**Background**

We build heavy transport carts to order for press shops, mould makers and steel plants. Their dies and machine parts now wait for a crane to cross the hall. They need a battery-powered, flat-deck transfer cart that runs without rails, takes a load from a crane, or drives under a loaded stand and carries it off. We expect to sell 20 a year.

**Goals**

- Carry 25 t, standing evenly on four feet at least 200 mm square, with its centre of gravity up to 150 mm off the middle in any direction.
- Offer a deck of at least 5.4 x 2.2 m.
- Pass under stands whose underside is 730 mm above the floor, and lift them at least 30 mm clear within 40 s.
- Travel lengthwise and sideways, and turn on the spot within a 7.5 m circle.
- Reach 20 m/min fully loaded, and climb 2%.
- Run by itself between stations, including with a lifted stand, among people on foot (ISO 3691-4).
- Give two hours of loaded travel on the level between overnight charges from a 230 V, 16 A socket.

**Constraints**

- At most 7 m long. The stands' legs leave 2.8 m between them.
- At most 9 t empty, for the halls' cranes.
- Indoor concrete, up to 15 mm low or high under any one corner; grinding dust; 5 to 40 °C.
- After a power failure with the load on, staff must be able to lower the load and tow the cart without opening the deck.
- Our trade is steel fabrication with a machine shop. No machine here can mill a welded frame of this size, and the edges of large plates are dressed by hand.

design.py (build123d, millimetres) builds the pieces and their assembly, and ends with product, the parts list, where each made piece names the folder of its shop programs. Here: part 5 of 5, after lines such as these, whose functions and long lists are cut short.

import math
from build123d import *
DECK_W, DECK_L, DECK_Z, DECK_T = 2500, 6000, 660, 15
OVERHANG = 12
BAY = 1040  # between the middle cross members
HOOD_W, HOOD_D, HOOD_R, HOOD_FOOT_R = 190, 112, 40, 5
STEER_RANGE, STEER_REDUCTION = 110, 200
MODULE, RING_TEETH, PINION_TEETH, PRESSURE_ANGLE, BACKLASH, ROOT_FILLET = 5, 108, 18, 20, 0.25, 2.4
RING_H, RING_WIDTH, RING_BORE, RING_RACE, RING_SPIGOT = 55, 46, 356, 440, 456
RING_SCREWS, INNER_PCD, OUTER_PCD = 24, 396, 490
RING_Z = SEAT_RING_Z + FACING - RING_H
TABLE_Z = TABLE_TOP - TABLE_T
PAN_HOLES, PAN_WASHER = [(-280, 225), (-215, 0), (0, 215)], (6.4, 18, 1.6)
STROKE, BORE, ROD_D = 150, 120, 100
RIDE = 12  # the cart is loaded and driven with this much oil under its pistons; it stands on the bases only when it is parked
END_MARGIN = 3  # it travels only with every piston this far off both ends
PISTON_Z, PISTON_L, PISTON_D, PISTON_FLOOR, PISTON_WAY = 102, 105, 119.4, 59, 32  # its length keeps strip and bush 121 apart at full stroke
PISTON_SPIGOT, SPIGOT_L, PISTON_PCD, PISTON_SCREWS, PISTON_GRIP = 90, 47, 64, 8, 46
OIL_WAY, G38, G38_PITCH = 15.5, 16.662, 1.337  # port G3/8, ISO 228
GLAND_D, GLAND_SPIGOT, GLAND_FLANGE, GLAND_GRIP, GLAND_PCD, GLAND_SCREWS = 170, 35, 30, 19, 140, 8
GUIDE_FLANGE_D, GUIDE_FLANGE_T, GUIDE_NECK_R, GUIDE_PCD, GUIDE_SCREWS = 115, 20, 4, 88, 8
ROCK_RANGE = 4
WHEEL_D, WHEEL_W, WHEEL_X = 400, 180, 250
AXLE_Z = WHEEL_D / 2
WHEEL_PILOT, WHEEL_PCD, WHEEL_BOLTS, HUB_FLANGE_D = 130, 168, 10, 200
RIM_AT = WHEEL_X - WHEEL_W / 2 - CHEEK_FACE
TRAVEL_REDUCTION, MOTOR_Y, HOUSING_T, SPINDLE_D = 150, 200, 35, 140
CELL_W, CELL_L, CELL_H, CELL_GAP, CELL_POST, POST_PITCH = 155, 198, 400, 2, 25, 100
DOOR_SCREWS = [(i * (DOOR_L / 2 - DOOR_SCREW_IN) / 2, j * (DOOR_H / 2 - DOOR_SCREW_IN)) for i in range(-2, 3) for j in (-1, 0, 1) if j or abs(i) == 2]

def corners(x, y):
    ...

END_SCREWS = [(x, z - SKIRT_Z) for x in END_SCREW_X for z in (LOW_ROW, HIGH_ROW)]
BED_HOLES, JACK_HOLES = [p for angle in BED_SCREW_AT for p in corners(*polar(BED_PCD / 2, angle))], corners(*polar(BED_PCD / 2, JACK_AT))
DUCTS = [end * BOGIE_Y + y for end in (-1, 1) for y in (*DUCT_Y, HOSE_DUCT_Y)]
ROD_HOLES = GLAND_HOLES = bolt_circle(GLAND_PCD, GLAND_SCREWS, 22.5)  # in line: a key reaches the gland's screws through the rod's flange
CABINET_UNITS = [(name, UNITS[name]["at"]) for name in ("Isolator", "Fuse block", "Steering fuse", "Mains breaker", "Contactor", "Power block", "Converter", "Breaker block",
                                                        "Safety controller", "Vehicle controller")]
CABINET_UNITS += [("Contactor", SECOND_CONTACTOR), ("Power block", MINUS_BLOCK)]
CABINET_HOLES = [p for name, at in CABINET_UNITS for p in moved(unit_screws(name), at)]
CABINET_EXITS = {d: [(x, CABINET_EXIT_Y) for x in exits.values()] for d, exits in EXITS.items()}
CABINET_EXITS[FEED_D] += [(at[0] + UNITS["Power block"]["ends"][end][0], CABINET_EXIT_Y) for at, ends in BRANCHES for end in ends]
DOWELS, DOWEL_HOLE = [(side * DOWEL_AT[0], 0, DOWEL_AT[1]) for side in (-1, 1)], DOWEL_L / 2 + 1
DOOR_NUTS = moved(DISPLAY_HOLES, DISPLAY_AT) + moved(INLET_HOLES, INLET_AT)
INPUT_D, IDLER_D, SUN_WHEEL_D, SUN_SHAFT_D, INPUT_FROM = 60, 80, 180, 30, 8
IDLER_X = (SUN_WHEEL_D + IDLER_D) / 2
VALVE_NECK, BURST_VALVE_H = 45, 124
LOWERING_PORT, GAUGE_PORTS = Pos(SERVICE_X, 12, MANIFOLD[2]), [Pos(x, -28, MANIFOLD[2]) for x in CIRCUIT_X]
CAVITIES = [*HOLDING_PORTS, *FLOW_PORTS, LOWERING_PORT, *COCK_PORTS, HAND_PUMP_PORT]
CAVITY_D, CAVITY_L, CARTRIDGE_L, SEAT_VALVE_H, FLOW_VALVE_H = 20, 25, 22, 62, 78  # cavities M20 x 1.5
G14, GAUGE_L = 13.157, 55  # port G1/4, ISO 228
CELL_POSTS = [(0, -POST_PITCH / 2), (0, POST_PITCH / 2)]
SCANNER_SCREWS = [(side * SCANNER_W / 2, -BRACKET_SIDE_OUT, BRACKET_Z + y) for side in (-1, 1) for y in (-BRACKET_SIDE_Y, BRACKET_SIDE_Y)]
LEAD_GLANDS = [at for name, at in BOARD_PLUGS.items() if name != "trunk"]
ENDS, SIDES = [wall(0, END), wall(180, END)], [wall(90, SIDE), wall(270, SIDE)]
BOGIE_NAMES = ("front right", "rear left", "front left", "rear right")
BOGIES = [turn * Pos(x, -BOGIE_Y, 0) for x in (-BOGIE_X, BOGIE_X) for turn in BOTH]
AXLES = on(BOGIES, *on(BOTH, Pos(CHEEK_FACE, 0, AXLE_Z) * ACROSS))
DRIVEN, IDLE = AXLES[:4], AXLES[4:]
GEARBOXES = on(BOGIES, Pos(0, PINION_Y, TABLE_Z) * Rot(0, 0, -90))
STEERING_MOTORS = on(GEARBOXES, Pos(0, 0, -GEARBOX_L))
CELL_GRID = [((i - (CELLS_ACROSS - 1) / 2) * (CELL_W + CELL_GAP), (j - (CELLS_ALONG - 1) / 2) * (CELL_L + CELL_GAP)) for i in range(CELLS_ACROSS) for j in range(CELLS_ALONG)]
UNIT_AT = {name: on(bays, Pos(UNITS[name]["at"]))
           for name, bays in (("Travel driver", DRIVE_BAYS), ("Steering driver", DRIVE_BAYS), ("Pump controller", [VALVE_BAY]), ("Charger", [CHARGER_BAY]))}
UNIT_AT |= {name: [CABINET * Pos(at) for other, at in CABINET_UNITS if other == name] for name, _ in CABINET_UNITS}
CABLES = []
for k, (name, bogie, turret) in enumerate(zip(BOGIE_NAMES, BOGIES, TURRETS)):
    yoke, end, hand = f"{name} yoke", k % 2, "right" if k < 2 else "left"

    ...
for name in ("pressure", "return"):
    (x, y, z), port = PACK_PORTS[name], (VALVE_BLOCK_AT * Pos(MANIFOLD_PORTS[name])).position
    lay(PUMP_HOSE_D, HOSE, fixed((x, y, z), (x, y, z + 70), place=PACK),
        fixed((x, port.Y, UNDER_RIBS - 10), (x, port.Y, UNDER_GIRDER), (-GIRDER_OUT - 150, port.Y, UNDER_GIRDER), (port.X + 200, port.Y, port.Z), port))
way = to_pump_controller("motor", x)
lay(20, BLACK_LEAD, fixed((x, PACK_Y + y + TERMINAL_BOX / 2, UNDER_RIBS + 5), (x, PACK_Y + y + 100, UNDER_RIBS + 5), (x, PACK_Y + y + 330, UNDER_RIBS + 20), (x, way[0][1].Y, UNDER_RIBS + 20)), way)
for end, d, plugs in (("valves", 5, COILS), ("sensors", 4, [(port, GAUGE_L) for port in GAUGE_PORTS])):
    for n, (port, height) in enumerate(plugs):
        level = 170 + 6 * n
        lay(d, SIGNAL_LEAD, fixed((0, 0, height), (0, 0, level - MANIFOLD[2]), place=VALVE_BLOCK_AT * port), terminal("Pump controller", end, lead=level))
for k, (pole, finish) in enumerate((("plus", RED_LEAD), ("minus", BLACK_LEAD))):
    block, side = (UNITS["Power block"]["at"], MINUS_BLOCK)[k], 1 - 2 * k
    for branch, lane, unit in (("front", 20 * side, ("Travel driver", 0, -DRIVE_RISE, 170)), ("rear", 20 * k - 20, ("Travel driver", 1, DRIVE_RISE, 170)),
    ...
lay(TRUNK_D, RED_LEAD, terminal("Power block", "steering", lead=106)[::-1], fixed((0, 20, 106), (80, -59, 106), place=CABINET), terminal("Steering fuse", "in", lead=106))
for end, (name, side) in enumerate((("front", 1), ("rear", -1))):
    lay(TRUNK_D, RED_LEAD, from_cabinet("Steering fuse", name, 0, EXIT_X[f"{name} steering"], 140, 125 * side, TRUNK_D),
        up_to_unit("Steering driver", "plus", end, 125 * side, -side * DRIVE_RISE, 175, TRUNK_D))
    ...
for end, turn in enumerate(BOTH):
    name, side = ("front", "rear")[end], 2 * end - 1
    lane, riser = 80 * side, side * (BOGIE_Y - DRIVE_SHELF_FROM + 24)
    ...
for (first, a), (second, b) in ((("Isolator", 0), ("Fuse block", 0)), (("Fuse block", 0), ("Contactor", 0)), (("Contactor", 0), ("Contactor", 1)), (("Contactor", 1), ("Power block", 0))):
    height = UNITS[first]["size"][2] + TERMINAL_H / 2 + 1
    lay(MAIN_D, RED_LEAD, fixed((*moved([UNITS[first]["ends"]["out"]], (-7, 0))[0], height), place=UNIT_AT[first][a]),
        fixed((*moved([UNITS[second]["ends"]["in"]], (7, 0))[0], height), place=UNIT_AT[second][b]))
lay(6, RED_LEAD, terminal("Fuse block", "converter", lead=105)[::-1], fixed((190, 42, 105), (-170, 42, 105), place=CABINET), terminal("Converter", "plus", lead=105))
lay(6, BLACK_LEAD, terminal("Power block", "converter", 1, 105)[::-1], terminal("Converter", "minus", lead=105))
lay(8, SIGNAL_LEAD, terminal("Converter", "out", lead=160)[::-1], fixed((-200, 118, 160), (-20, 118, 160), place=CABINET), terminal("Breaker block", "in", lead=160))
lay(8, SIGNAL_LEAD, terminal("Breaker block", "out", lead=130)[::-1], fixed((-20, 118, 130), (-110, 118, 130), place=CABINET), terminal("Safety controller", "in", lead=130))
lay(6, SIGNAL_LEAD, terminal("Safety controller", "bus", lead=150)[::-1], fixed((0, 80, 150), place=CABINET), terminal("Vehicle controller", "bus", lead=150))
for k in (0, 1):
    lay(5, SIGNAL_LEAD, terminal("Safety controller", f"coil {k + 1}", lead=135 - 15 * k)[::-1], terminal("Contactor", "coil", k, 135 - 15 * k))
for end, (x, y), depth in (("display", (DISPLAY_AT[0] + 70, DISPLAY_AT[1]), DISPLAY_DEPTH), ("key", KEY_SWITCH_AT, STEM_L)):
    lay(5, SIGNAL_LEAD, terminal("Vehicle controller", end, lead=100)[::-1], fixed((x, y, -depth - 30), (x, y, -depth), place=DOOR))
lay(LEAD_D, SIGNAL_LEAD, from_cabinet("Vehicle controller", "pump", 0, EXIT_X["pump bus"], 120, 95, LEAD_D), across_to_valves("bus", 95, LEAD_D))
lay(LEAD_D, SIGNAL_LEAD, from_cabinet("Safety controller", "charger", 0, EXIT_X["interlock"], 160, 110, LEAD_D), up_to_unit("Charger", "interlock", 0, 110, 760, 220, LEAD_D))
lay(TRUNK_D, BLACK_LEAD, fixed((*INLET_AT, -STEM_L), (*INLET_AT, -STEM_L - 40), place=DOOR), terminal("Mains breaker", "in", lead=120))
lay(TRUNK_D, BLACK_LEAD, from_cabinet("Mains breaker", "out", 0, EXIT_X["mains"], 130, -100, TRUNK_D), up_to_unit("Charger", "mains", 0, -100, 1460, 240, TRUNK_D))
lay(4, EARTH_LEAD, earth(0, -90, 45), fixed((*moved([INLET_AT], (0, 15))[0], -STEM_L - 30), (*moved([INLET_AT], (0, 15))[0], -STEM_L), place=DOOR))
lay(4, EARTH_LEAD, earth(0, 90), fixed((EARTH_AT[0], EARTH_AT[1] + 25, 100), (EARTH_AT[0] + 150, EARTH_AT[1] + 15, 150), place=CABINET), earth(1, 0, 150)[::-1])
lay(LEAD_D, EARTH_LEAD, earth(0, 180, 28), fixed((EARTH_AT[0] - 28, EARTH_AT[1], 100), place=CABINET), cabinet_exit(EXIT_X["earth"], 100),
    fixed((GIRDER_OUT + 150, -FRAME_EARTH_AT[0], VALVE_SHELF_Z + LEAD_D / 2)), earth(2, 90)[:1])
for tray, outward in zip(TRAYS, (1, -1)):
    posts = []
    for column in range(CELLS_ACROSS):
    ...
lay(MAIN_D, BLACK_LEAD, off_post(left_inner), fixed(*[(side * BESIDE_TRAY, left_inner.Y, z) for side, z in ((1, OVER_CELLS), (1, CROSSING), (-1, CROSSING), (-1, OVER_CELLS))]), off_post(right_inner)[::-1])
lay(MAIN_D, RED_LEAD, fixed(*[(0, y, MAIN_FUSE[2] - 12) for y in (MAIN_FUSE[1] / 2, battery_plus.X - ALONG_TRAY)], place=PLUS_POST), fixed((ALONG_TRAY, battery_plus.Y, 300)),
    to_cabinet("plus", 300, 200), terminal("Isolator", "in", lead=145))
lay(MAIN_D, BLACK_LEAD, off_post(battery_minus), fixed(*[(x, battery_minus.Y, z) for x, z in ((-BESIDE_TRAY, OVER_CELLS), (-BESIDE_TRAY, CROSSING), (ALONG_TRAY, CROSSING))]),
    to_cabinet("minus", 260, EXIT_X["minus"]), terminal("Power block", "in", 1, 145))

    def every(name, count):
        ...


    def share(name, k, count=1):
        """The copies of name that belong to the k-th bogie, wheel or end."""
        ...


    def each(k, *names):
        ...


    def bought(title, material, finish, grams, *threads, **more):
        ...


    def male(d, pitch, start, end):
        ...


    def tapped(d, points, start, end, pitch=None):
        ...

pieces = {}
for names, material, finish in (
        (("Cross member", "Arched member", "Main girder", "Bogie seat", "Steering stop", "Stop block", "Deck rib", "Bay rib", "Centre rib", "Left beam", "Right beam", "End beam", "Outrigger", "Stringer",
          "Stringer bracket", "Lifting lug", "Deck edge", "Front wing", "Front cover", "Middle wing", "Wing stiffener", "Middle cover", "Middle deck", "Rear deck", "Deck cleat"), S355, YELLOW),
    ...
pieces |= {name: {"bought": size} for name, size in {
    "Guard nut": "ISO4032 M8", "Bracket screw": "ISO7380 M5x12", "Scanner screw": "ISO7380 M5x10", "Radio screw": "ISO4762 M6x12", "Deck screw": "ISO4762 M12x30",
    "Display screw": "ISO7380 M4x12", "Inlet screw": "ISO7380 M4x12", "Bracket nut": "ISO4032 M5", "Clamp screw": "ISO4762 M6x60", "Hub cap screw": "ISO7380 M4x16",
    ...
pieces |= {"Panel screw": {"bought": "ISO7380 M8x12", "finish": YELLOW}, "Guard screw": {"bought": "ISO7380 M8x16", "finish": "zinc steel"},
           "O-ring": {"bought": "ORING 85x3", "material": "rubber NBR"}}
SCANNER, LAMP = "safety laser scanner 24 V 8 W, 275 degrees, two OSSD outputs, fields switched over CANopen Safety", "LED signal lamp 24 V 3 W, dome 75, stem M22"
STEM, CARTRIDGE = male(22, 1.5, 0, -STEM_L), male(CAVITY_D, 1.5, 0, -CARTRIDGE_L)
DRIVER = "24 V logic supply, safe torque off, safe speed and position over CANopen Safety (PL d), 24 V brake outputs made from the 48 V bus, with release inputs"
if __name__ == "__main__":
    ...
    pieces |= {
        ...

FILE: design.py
        "Manifold": bought("hydraulic valve manifold, three circuits, cavities M20 x 1.5, ports G3/8, 250 bar", "aluminium", "aluminium", 6500,
                           *[{"male": False, "d": d, "pitch": pitch, "from": list(port.position), "to": list((port * Pos(0, 0, -depth)).position)}
                             for ports, d, pitch, depth in ((CAVITIES, CAVITY_D, 1.5, CAVITY_L), (GAUGE_PORTS, G14, G38_PITCH, 15)) for port in ports]),
        "Cell": bought("sealed lead-acid gel traction cell 8 PzV 560, 2 V 560 Ah", "PP", "#2f9a45 plastic", 38000, *tapped(10, CELL_POSTS, CELL_H + CELL_POST, CELL_H + CELL_POST - 18)),
        "Isolator": bought("battery isolator switch 48 V 600 A, with extended knob", "PBT", "red plastic", 900),
        "Main fuse": bought("bolt-on battery fuse 500 A 80 V DC with cover, for a post M10", "PBT", "red plastic", 150, male(10, 1.5, 0, -14)),
        "Fuse block": bought("feed-through fuse block 600 A 80 V DC, with fuses of 63 A and 15 A", "PBT", "white plastic", 450),
        "Mains breaker": bought("residual-current and overload circuit breaker (RCBO) 230 V 16 A 30 mA, in its case", "PC", "light grey plastic", 300),
        "Contactor": bought("DC contactor 48 V 600 A with precharge resistor, coil 24 V 10 W", "PBT", "black plastic", 800),
        "Power block": bought("power distribution block 600 A, seven studs, with branch fuses of 250 A and 125 A", "PBT", "black plastic", 900),
        "Toothed washer": bought("toothed lock washer DIN 6798 A 6.4", "spring steel", "zinc steel", 0.3),
        "Converter": bought("DC/DC converter 48 V to 24 V 480 W, isolated", "aluminium", "aluminium", 700),
        "Breaker block": bought("electronic circuit breaker 24 V, four channels, set to 2, 2, 6 and 6 A", "PC", "grey plastic", 150),
        "Steering fuse": bought("two-way fuse holder 80 V DC with cover and fuses of 63 A", "PBT", "white plastic", 220),
        "Safety controller": bought("safety controller 24 V 6 W, two channels, PL e, CANopen Safety", "PC", "yellow plastic", 450),
        "Vehicle controller": bought("vehicle controller 24 V 10 W, CANopen", "aluminium", "dark grey paint", 700),
        "Travel driver": bought(f"two-channel servo driver 48 V, 2 x 200 A peak, {DRIVER}", "aluminium", "dark grey paint", 6000),
        "Steering driver": bought(f"two-channel servo driver 48 V, 2 x 80 A peak, {DRIVER}", "aluminium", "dark grey paint", 2600),
        "Pump controller": bought("pump motor controller 48 V 200 A with proportional valve outputs, 24 V logic supply, CANopen", "aluminium", "dark grey paint", 2500),
        "Charger": bought("on-board battery charger 230 V to 48 V 50 A, double insulated, with drive-away interlock contact", "aluminium", "#2b5fa8 paint", 14000),
        "Display": bought("touch display 7 in, 24 V 7 W, with front seal, IP65", "PC-ABS", "dark grey plastic", 800),
        "Mains inlet": bought("appliance inlet IEC 60309, 16 A, with flange seal, IP44", "PA6", "#2b5fa8 plastic", 120),
        "Key switch": bought("key switch 22 mm, 24 V, IP65", "zinc", "chrome", 70, STEM),
        "Rescue socket": bought("panel socket M22 with cap, three poles, 24 V 16 A, IP67", "PA6", "red plastic", 30, STEM),
        "Stop button": bought("emergency stop button 40 mm in its box, IP66, two break contacts, 24 V", "PA6", "red plastic", 190),
        "End lamp": bought(LAMP, "PC", "#e6dcd8 plastic", 90, STEM),
        "Side lamp": bought(LAMP, "PC", "#ff9a1a plastic", 90, STEM),
        "Panel nut": bought("panel nut M22 x 1.5", "PA6", "black plastic", 5, *tapped(22, [(0, 0)], 0, 8, 1.5)),
        "Scanner": bought(SCANNER, "aluminium", "black plastic", 1300,
                          *[{"male": False, "d": 5, "pitch": 0.8, "from": [x, y, z], "to": [x - math.copysign(10, x), y, z]} for x, y, z in SCANNER_SCREWS]),
        "Scanner light": bought(SCANNER, "PC", "#58f08a plastic", 1),
        "Radio": bought("radio remote receiver and pairing link 24 V 3 W, CANopen, with stop relays", "PA6", "grey plastic", 600),
    }

    def point(place, *local):
        return [round(v, 3) for v in (place * Pos(*local)).position]

    def way(place, *local):
        return [round(v, 3) for v in (place * Pos(*local)).position - place.position]

    def put(what, direction=None, travel=None, **more):
        return {"put": what, **({"from": list(direction), "travel": travel} if direction else {}), **more}

    def group(name, *steps):
        return {"group": name, "steps": list(steps)}

    UP, DOWN = (0, 0, 1), (0, 0, -1)
    bodies, joins, joints, stops, couples, drives, wheels, order = {"frame": []}, [], [], [], [], [], [], []

    def join(kind, name, *others):
        joins.extend([name, other, kind] for other in others)

    # The frame: MAG fillet welds throughout
    cross, beams = ["Arched member-1", *every("Cross member", 4), "Arched member-2"], ["Left beam-1", "Right beam-1"]
    for side in (0, 1):
        girder, stringer, rail, sill = each(side, "Main girder", "Stringer", "Side rail", "Side sill")
        posts = ["Corner post-2", "Corner post-3"] if side == 0 else ["Corner post-1", "Corner post-4"]
        for name in (girder, beams[side], stringer, sill):
            join("weld", name, *cross)
        join("weld", beams[side], rail, *posts, *every("End beam", 2), *share("Lifting lug", side, 2))
        join("weld", sill, *posts)
        join("weld", girder, stringer, *every("Drive shelf", 2), "Pump shelf-1", "Charger shelf-1", *every("Centre rib", 3))
        join("weld", f"Stringer bracket-{side + 1}", girder, stringer)
        for rib in share("Bay rib", side, 3):
            join("weld", rib, girder, stringer, beams[side])
    for end in (0, 1):
        beam, rail, sill, post, plate = each(end, "End beam", "End rail", "End sill", "Centre post", "Radio plate")
        join("weld", beam, rail, post, plate, *each(end, "Deck edge"), *share("Corner post", end, 2), *share("Outrigger", end, 2), *every("Stringer", 2))
        join("weld", sill, post, *share("Corner post", end, 2))
        join("weld", cross[-end], *share("Outrigger", end, 2))
    for k, bogie in enumerate(BOGIES):
        side = int(bogie.position.X < 0)
        join("weld", f"Bogie seat-{k + 1}", f"Main girder-{side + 1}", beams[side], *(cross[:2] if bogie.position.Y < 0 else cross[4:]), *share("Deck rib", k, 2),
             *share("Steering stop", k, 2), *each(k, "Loom wall"))
    for k in range(6):
        join("weld", f"Bearer-{k + 1}", *(cross[1:3] if k < 4 else cross[2:4]))
    for k in range(5):
        join("weld", f"Cable tray-{k + 1}", *cross[k:k + 2])
    join("weld", "Valve shelf-1", *cross[2:4])
    order += [put(cross), *[put(each(k, "Cable tray"), (0, 1 if k > 2 else -1, 0), 3100 - BAY * abs(k - 2)) for k in (2, 1, 3, 0, 4)], put(every("Main girder", 2), UP, 420), put(every("Bearer", 6), DOWN, 100),
              put([*every("Drive shelf", 2), "Pump shelf-1", "Valve shelf-1", "Charger shelf-1"], UP, 400),
              put(every("Bogie seat", 4), UP, 150), put(every("Steering stop", 8), DOWN, 80), put(every("Loom wall", 4), UP, 80),
              put([*every("Deck rib", 8), *every("Bay rib", 6), *every("Centre rib", 3), *every("Stringer bracket", 2)], UP, 150),
              put(every("Outrigger", 4), UP, 350), put(every("Stringer", 2), UP, 40), put(beams, UP, 180)]
    for k, face in enumerate(ENDS):
        out = way(face, 0, 0, 1)
        order += [put(each(k, "End beam"), out, 100)]
    for k, face in enumerate(SIDES):
        out = way(face, 0, 0, 1)
        order += [put(share("Lifting lug", k, 2), out, 90), put(each(k, "Side sill"), out, 70), put(each(k, "Side rail"), out, 30)]
    order += [put([f"Corner post-{k + 1}"], (x, y, 0), 100) for k, (x, y) in enumerate(corners(0.707, 0.707))]
    for k, face in enumerate(ENDS):
        out = way(face, 0, 0, 1)
        order += [put(each(k, "Centre post"), out, 100), put(each(k, "End sill", "End rail"), out, 70), put(each(k, "Radio plate"), UP, 300), put(each(k, "Deck edge"), UP, 30)]

    # The bogies
    for k, (name, bogie) in enumerate(zip(BOGIE_NAMES, BOGIES)):
        driven, centre, ahead, behind = k < 2, point(bogie, 0, 0, AXLE_Z), way(bogie, 0, 1, 0), way(bogie, 0, -1, 0)
        turret, pinion, rotor, barrel, yoke = (f"{name} {part}" for part in ("turret", "pinion", "steering rotor", "barrel", "yoke"))
        steer, lift, rock = (f"{name} {axis}" for axis in ("steering", "lift", "rocker"))
        bushes, guide_bush, cheeks, saddles, caps = share("Trunnion bush", k, 2), f"Guide bush-{k + 1}", *(share(n, k, 2) for n in ("Yoke cheek", "Yoke saddle", "Trunnion cap"))
        tube, rod, gland, arm, plate = each(k, "Cylinder barrel", "Piston rod", "Cylinder gland", "Torque arm", "Turning plate")
        piston, gland_screws = each(k, "Piston", "Piston seal", "Guide strip", "O-ring"), share("Gland screw", k, GLAND_SCREWS)
        piston_screws, guide_screws = share("Piston screw", k, PISTON_SCREWS), share("Guide pin bolt", k, GUIDE_SCREWS)
        clamps, clamp_screws = (share(n, k, 3) if driven else each(k + 4, n) for n in ("Cable clamp", "Clamp screw"))
        steering_motor = each(k, "Steering stator", "Steering rotor", "Steering brake", "Steering encoder")
        loom_clamps, washers, loom_screws = share("Loom clamp", k, 2) if driven else share("Band clamp", k - 2, 2), share("Pan washer", k, 7), share("Loom clamp screw", k, 4)
        bodies[turret] = [plate, rod, *piston, *piston_screws, *guide_screws, *clamps, *clamp_screws, loom_clamps[0], *washers[3:5], *loom_screws[:2],
                          *each(k, "Slewing ring inner", "Stroke sensor", "Junction box", "Steering reducer", "Steering stator", "Steering brake", "Steering encoder",
                                "Burst valve", "Guide pin", "Turntable", "Loom drum"),
                          *share("Standoff", k, 4), *share("Turntable screw", k, 4), *share("Sensor screw", k, 2),
                          *share("Ring screw", k, RING_SCREWS), *share("Stop pin", k, 2), *share("Limit switch", k, 2), *share("Junction screw", k, 2), *share("Reducer screw", k, 4),
                          *share("Steering motor screw", k, 4), *share("Rod screw", k, len(ROD_HOLES)), *share("Sensor nut", k, 4), *share("Table grommet", k, 4)]
        bodies[pinion] = each(k, "Steering pinion", "Steering reducer output", "Pinion retainer", "Retainer bolt")
        bodies[rotor] = each(k, "Steering rotor", "Steering reducer input")
        bodies[barrel] = [tube, gland, arm, guide_bush, *each(k, "Cylinder base", "Trunnion collar", "Breather", "Rod bush", "Rod wiper", "Guide nipple", "Wire anchor"), *gland_screws]
        bodies[yoke] = [*cheeks, *saddles, *caps, *bushes, *share("Trunnion nipple", k, 2), *share("Cap dowel", k, 4), *share("Cap screw", k, 4), *share("Axle screw", k, 8)]
        joints += [{"name": steer, "type": "hinge", "on": "frame", "moves": turret, "at": point(bogie, 0, 0, RING_Z + RING_H / 2), "axis": UP, "range": [-STEER_RANGE, STEER_RANGE]},
                   {"name": pinion, "type": "hinge", "on": turret, "moves": pinion, "at": point(GEARBOXES[k], 0, 0, 0), "axis": UP},
                   {"name": rotor, "type": "hinge", "on": turret, "moves": rotor, "at": point(STEERING_MOTORS[k], 0, 0, 0), "axis": UP},
                   {"name": lift, "type": "slide", "on": turret, "moves": barrel, "at": centre, "axis": DOWN, "range": [-RIDE, STROKE - RIDE]},
                   {"name": rock, "type": "hinge", "on": barrel, "moves": yoke, "at": centre, "axis": ahead, "range": [-ROCK_RANGE, ROCK_RANGE], "holds_by": "load"}]  # the floor sets it
        stops += [{"joint": lift, "at": -RIDE, "between": [piston[0], f"Cylinder base-{k + 1}"]}, {"joint": lift, "at": STROKE - RIDE, "between": [piston[0], gland]},
                  {"joint": rock, "at": -ROCK_RANGE, "between": [cheeks[0], tube]}, {"joint": rock, "at": ROCK_RANGE, "between": [cheeks[1], tube]}]
        couples += [{"follows": pinion, "drive": steer, "ratio": RING_TEETH / PINION_TEETH, "between": each(k, "Steering pinion", "Slewing ring outer"), "planet": True},
                    {"follows": rotor, "drive": pinion, "ratio": STEER_REDUCTION, "between": each(k, "Steering reducer input", "Steering reducer output"), "unit": True}]
        drives += [{"joint": steer, "by": steering_motor[:2], "rated": 3000, "peak": 4500, "speed": 15, "brake": True},
                   {"joint": lift, "by": [tube, rod], "rated": 113000, "peak": 175000, "speed": 5, "brake": True}]  # its brake is the holding valve in the manifold
        join("weld", tube, arm, *each(k, "Cylinder base", "Trunnion collar"))
        join("press", arm, guide_bush)
        join("press", gland, *each(k, "Rod bush", "Rod wiper"))
        join("press", plate, *share("Stop pin", k, 2), *share("Table grommet", k, 4))  # grommets, here and elsewhere, are pushed in by hand and hold by their rubber
        join("weld", *each(k, "Turntable", "Loom drum"))
        join("glue", *each(k, "Bogie seat", "Seat bed"))
        for n, saddle in enumerate(saddles):
            join("weld", saddle, *cheeks)
            join("press", saddle, *share("Cap dowel", 2 * k + n, 2))

        axles, hubs = [], []
        for w in (2 * k, 2 * k + 1):
            out, inward, wheel = way(AXLES[w], 0, 0, 1), way(AXLES[w], 0, 0, -1), f"{name} wheel {w % 2 + 1}"
            bodies[wheel] = [*each(w, "Wheel rim", "Tyre band", "Tyre"), *share("Wheel bolt", w, WHEEL_BOLTS)]
            joints += [{"name": wheel, "type": "hinge", "on": yoke, "moves": wheel, "at": point(AXLES[w], 0, 0, RIM_AT + WHEEL_W / 2), "axis": [1, 0, 0]}]
            wheels += [[wheel, f"Tyre-{w + 1}"]]
            join("press", *each(w, "Wheel rim", "Tyre band"))
            order += [group(wheel, put(each(w, "Wheel rim")), put(each(w, "Tyre band", "Tyre"), out, 200))]
            if driven:
                motor, gears = each(w, "Travel stator", "Travel rotor", "Travel brake", "Travel encoder"), each(w, "Hub reducer drum", "Hub reducer sun", "Hub reducer idler", "Hub reducer input")
                bodies[yoke] += [*each(w, "Hub reducer", "Travel stator", "Travel brake", "Travel encoder"), *share("Travel motor screw", w, 4)]
                bodies[wheel] += gears[:1]
                driver = wheel
                for stage, (part, x, ratio) in enumerate((("sun", 0, TRAVEL_REDUCTION * INPUT_D / SUN_WHEEL_D), ("idler", IDLER_X, -SUN_WHEEL_D / IDLER_D), ("rotor", MOTOR_Y, -IDLER_D / INPUT_D))):
                    shaft = f"{wheel} {part}"
                    bodies[shaft] = [gears[stage + 1]]
                    joints += [{"name": shaft, "type": "hinge", "on": yoke, "moves": shaft, "at": point(AXLES[w], x, 0, HOUSING_T / 2), "axis": [1, 0, 0]}]
                    couples += [{"follows": shaft, "drive": driver, "ratio": ratio, "between": [gears[stage + 1], gears[stage]], "unit": True}]
                    driver = shaft
                bodies[driver] += motor[1:2]
                drives += [{"joint": wheel, "by": motor[:2], "rated": 1200, "peak": 2400, "speed": 120, "brake": True}]
                order += [group(f"{wheel} axle", put([*each(w, "Hub reducer"), *gears]), put(motor, inward, 50), put(share("Travel motor screw", w, 4), inward, 30))]
            else:
                i = w - len(DRIVEN)
                axle, hub, (cone_in, cone_out), (cup_in, cup_out) = *each(i, "Stub axle", "Idle hub"), share("Bearing cone", i, 2), share("Bearing cup", i, 2)
                bodies[yoke] += [axle, cone_in, cone_out, *each(i, "Axle plate", "Locknut")]
                bodies[wheel] += [hub, cup_in, cup_out, *each(i, "Hub seal", "Hub cap"), *share("Hub cap screw", i, 4)]
                join("press", axle, f"Axle plate-{i + 1}")
                join("press", hub, cup_in, cup_out, *each(i, "Hub seal"))
                order += [group(f"{wheel} hub", put([hub]), put([cone_in, cup_in], inward, 60), put(each(i, "Hub seal"), inward, 30)),
                          group(f"{wheel} axle", put(each(i, "Axle plate")), put([axle], inward, 200), put([f"@{wheel} hub"], out, 160), put([cone_out, cup_out], out, 60),
                                put(each(i, "Locknut"), out, 30), put(each(i, "Hub cap"), out, 30), put(share("Hub cap screw", i, 4), out, 30))]
            axles += [put([f"@{wheel} axle"], out, 400 if driven else 30), put(share("Axle screw", w, 4), out, 180)]
            hubs += [put([f"@{wheel}"], out, 160), put(share("Wheel bolt", w, WHEEL_BOLTS), out, 90)]

        # The gland's screws go in from the side, with the rod drawn out
        drawn_out = {copy: [0, 0, STROKE - RIDE - 5] for copy in (rod, *piston, *piston_screws)}
        gland_steps = [put([screw for screw, (x, _) in zip(gland_screws, GLAND_HOLES) if x * side > 0], path=[[0, 0, 65], way(bogie, 100 * side, 0, 0)], aside=drawn_out) for side in (-1, 1)]
        order += [
            group(f"{name} piston", put(piston[:1]), put(piston[1:2], UP, 30), put(piston[2:3], in_place="wound")),  # the seal is stretched over the land
            group(f"{name} gland", put([gland]), put(each(k, "Rod bush"), UP, 80), put(each(k, "Rod wiper"), UP, 20), put(each(k, "Breather"), ahead, 30)),
            group(f"{name} ram", put([rod]), put(piston[3:], DOWN, 50), put([f"@{name} gland"], DOWN, 280), put([f"@{name} piston"], DOWN, 60), put(piston_screws, DOWN, 90)),
            group(f"{name} cylinder", put([tube]), put(each(k, "Trunnion collar"), DOWN, 170), put([arm], UP, 60), put(each(k, "Cylinder base"), DOWN, 40),
                  put([guide_bush, *each(k, "Wire anchor")], UP, 60), put(each(k, "Guide nipple"), behind, 20), put([f"@{name} ram"], UP, 300), *gland_steps, put(bushes[:1], behind, 60), put(bushes[1:], ahead, 60)),
            group(f"{name} steering drive", put(each(k, "Steering reducer", "Steering reducer output", "Steering reducer input")), put(steering_motor, DOWN, 50),
                  put(share("Steering motor screw", k, 4), DOWN, 30)),
            group(f"{name} table", put([plate]), put(share("Stop pin", k, 2), UP, 50), put([f"@{name} steering drive"], DOWN, 90), put(share("Reducer screw", k, 4), DOWN, 50),
                  put(each(k, "Guide pin"), DOWN, 20), put(guide_screws, DOWN, 50), put([*share("Limit switch", k, 2), *each(k, "Junction box")], UP, 80),
                  put(share("Sensor nut", 2 * k, 2), DOWN, 40), put([*share("Sensor nut", 2 * k + 1, 2), *share("Junction screw", k, 2), *share("Table grommet", k, 4)], UP, 40),
                  put([*clamps, *each(k, "Stroke sensor")], DOWN, 60), put([*clamp_screws, *share("Sensor screw", k, 2)], DOWN, 70),
                  put(each(k, "Slewing ring inner", "Slewing ring outer"), UP, 70), put(share("Ring screw", k, RING_SCREWS), UP, 90),
                  put(each(k, "Steering pinion"), UP, 90), put(each(k, "Pinion retainer"), UP, 40), put(each(k, "Retainer bolt"), UP, 60)),
            *[group(f"{cap} with nipple", put([cap]), put([copy], UP, 20)) for cap, copy in zip(caps, share("Trunnion nipple", k, 2))],
            group(f"{name} bogie", put(cheeks), put(saddles, UP, 270), put(share("Cap dowel", k, 4), UP, 150), put([f"@{name} cylinder"], UP, 270),
                  *[put([f"@{cap} with nipple"], path=[[0, 0, DOWEL_HOLE + 1], way(bogie, 0, side * 60, 0)]) for cap, side in zip(caps, (-1, 1))], put(share("Cap screw", k, 4), UP, 220),
                  *axles, put([f"@{name} table"], UP, 390), put(share("Rod screw", k, len(ROD_HOLES)), UP, 120), put(each(k, "Burst valve"), UP, 110), put(share("Standoff", k, 4), UP, 110), *hubs),
            put(each(k, "Seat ring"), DOWN, 490), put(share("Bed screw", k, len(BED_HOLES)), UP, 120), put(each(k, "Seat bed"), in_place="poured"),  # the frame is on stands
            put([f"@{name} bogie"], DOWN, 560), put(share("Seat screw", k, RING_SCREWS), UP, 170),
            group(f"{name} drum", put(each(k, "Turntable")), put(each(k, "Loom drum"), UP, 20)),
            put(each(k, "Cable pan"), UP, 100), put([f"@{name} drum"], UP, 100), put([*share("Turntable screw", k, 4), *loom_clamps], UP, 100), put(washers, UP, 100),
            put([*share("Pan screw", k, len(PAN_HOLES)), *loom_screws], UP, 100)]

    # Hydraulics, electrics and battery
    for k in range(2):
        join("weld", f"Battery tray-{k + 1}", *share("Tray end", k, 2))
        joins += [[cell, f"Battery tray-{k + 1}", "rests"] for cell in share("Cell", k, len(CELL_GRID))]
        order += [group(f"battery {k + 1}", put(each(k, "Battery tray")), put(share("Tray end", k, 2), UP, 320), put(share("Cell", k, len(CELL_GRID)), UP, 380)),
                  put([f"@battery {k + 1}"], UP, 540)]
    join("weld", "Cabinet shell-1", "Door frame-1", *every("Cabinet end", 2))
    join("weld", "Door frame-1", *every("Cabinet end", 2))
    wall_nuts, lip_nuts, door_nuts = every("Wall nut", len(CABINET_HOLES)), every("Lip nut", len(DOOR_SCREWS)), every("Door nut", len(DOOR_NUTS))
    grommets = [copy for name, exits in zip(("Battery", "Cabinet", "Trunk", "Lead"), CABINET_EXITS.values()) for copy in every(f"{name} grommet", len(exits))]
    stuck_on = ["Door gasket-1", *every("Door spacer", len(DOOR_SCREWS))]
    join("press", "Cabinet shell-1", *grommets, *wall_nuts, "Earth stud-1")
    join("press", "Door frame-1", *lip_nuts)
    join("glue", "Door frame-1", *stuck_on)
    join("press", "Cabinet door-1", *door_nuts, "Earth stud-2", "Knob seal-1")
    join("press", "Valve shelf-1", "Earth stud-3")
    LEFT, RIGHT = (1, 0, 0), (-1, 0, 0)
    for side, inward in enumerate((RIGHT, LEFT)):
        join("press", f"Main girder-{side + 1}", *share("Duct grommet", side, len(DUCTS)))
        order += [put(share("Duct grommet", side, len(DUCTS)), inward, 170)]

    order += [
        put(["Main fuse-1"], UP, 120), put(["Earth stud-3"], DOWN, 30), put(["Toothed washer-3"], UP, 380), put(["Earth nut-3"], UP, 380),
        group("manifold", put(["Manifold-1"]), put([*every("Holding valve", 3), *every("Flow valve", 3), "Lowering valve-1", *every("Pressure sensor", 3)], UP, 30),
              put([*every("Rescue cock", 3), "Hand pump-1"], RIGHT, 30)),
        put(["@manifold"], RIGHT, 250), put(["Pump controller-1"], RIGHT, 250),
        put([*every("Node box", 2), *every("Travel driver", 2), *every("Steering driver", 2), "Charger-1", *every("Rubber mount", 4)], UP, 400),
        put([*every("Node board", 2), *every("Box screw", 8), *every("Shelf screw", 24), *every("Manifold screw", 4), "Power pack-1"], UP, 400),
        put([*every("Board screw", 8), *every("Pack screw", 4)], UP, 360),
        put(every("Node lid", 2), UP, 330), put([*every("Lid screw", 8), *every("Lead gland", 2 * len(LEAD_GLANDS)), *every("Trunk gland", 2)], UP, 330),
        group("door frame", put(["Door frame-1"]), put(lip_nuts, RIGHT, 20)),
        group("cabinet", put(["Cabinet shell-1"]), put([*wall_nuts, "Earth stud-1"], RIGHT, 30), put(every("Cabinet end", 2), UP, 340), put(["@door frame"], LEFT, 30),
              put([*grommets, *stuck_on, "Toothed washer-1"], LEFT, 240), put(["Earth nut-1"], LEFT, 240),
              put([copy for name in dict(CABINET_UNITS) for copy in every(name, len(UNIT_AT[name]))], LEFT, 240), put(every("Cabinet screw", len(CABINET_HOLES)), LEFT, 250)),
        put(["@cabinet"], LEFT, 300), put(every("Foot bolt", 8), UP, 540), put(every("Foot bolt", 12)[8:], UP, 30),
        group("door", put(["Cabinet door-1"]), put(door_nuts, RIGHT, 20), put(["Earth stud-2", "Display-1", "Key switch-1", "Mains inlet-1", "Rescue socket-1", "Knob seal-1"], LEFT, 50),
              put([*every("Display screw", 4), *every("Inlet screw", 4)], LEFT, 50), put(["Panel nut-5", "Panel nut-6", "Toothed washer-2"], RIGHT, 40), put(["Earth nut-2"], RIGHT, 40)),
        put(["@door"], LEFT, 100), put(every("Door screw", len(DOOR_SCREWS)), LEFT, 60)]

    # Scanners, lamps, skirt and deck
    join("glue", "End beam-1", "Name plate-1", "Rating plate-1")
    order += [put(["Name plate-1", "Rating plate-1"], (0, -1, 0), 90)]
    for k, face in enumerate(ENDS):
        out, inward, right, left = way(face, 0, 0, 1), way(face, 0, 0, -1), way(face, 1, 0, 0), way(face, -1, 0, 0)
        lids, scanner_screws, guard_screws = share("Guard lid", k, 2), share("Scanner screw", k, 4), share("Guard screw", k, 4)
        join("weld", f"Scanner guard-{k + 1}", *lids)
        order += [
            group(f"guard {k + 1}", put(each(k, "Scanner guard")), put(lids[:1], UP, 20), put(lids[1:], DOWN, 20)),
            group(f"end {k + 1}", put(each(k, "End panel")), put(each(k, "Scanner bracket"), out, 30), put(share("Bracket screw", k, 2), out, 70), put(share("Bracket nut", k, 2), inward, 20),
                  put(each(k, "Scanner", "Scanner light"), out, 70), put(scanner_screws[:2], left, 20), put(scanner_screws[2:], right, 20), put([f"@guard {k + 1}"], out, 130),
                  put([*guard_screws[2:], *each(k, "End lamp")], out, 40), put([*share("Guard nut", k, 2), *each(k, "Panel nut")], inward, 40)),
            put(each(k, "Radio"), None, path=[way(face, 0, -30, 0), way(face, 0, 0, 120)]), put(share("Radio screw", k, 2), out, 120),
            put(each(k, "Line camera"), inward, 80), put(share("Camera screw", k, 2), inward, 80),
            put([f"@end {k + 1}"], out, 60), put([*share("Panel screw", k, len(END_SCREWS)), *guard_screws[:2]], out, 30)]
    for k, face in enumerate(SIDES):
        out, inward = way(face, 0, 0, 1), way(face, 0, 0, -1)
        order += [put([*each(k, "Side lamp"), *share("Stop button", k, 2)], out, 110), put(each(k + 2, "Panel nut"), inward, 30), put(share("Button screw", k, 4), out, 110),
                  put([*share("Wheel panel", k, 2), *share("Bay panel", k, 2), ("Control bezel-1", "Bay panel-5")[k]], out, 30), put(share("Panel screw", k + 1, 24), out, 30)]
    deck = [*every("Front wing", 2), *every("Middle wing", 2), "Middle deck-1", "Rear deck-1", "Front cover-1", "Middle cover-1"]
    cleats = [*(share("Deck cleat", k, 2) for k in (0, 1)), *(share("Deck cleat", k + 2, 2) + each(k, "Wing stiffener") for k in (0, 1)), *(share("Deck cleat", k, 4) for k in (2, 3)),
              share("Stop block", 0, 4), share("Stop block", 2, 2)]
    for plate, under in zip(deck, cleats):  # the cleats are tacked on with the plate lying on the frame; the covers come off with a lifting magnet
        join("weld", plate, *under)
        order += [group(f"{plate} with cleats", put([plate]), put(under, DOWN, 20)), put([f"@{plate} with cleats"], UP, 100)]
    for cover in deck[-2:]:
        join("rests", cover, *every("Main girder", 2))
    for side, face in enumerate(SIDES):
        order += [put([screw for k in range(side, 8, 2) for screw in share("Deck screw", k, 2)], way(face, 0, 0, 1), 110)]

    def all_bogies(axis, value):
        return {f"{name} {axis}": value for name in BOGIE_NAMES}

    product = {
        "name": "Heavy-load flat transfer AGV, 25 t",
        "yearly": 20,
        "pieces": pieces,
        "bodies": bodies,
        "joins": joins,
        "joints": joints,
        "stops": stops,
        "couples": couples,
        "drives": drives,
        "rolls": {"along": [0, -1, 0], "wheels": wheels},
        "tools": [{"on": "Middle deck-1", "at": [0, 0, DECK_Z], "payload_kg": 25000}],
        "carries": [{"on": deck, "newtons": 245000}],
        "cables": CABLES,
        "order": order,
        "show": [{"move": {"roll": 1200}, "seconds": 1.4}, {"move": all_bogies("lift", STROKE - RIDE - END_MARGIN), "seconds": 1.1}, {"move": {"roll": 0}, "seconds": 1.4},
                 {"move": all_bogies("lift", 0), "seconds": 0.9}, {"move": all_bogies("steering", 90), "seconds": 1}, {"move": all_bogies("steering", 0), "seconds": 0.8}],
        "spec": {"size": [DECK_L + 2 * (HOOD_D - OVERHANG), DECK_W, DECK_Z], "grams": 7900000, "volts": 48,
                 "mates": [[lug, "M24"] for lug in every("Lifting lug", 4)],
                 "loads": [{"in": barrel, "bar": 155} for barrel in every("Cylinder barrel", 4)],
                 "flows": [{"of": "hydraulic oil", "bar": 155, "in": point(BOGIES[0], 0, 0, TABLE_Z + BURST_VALVE_H), "out": point(BOGIES[0], 0, 0, PISTON_Z - 1), "bore": 6}]},
    }
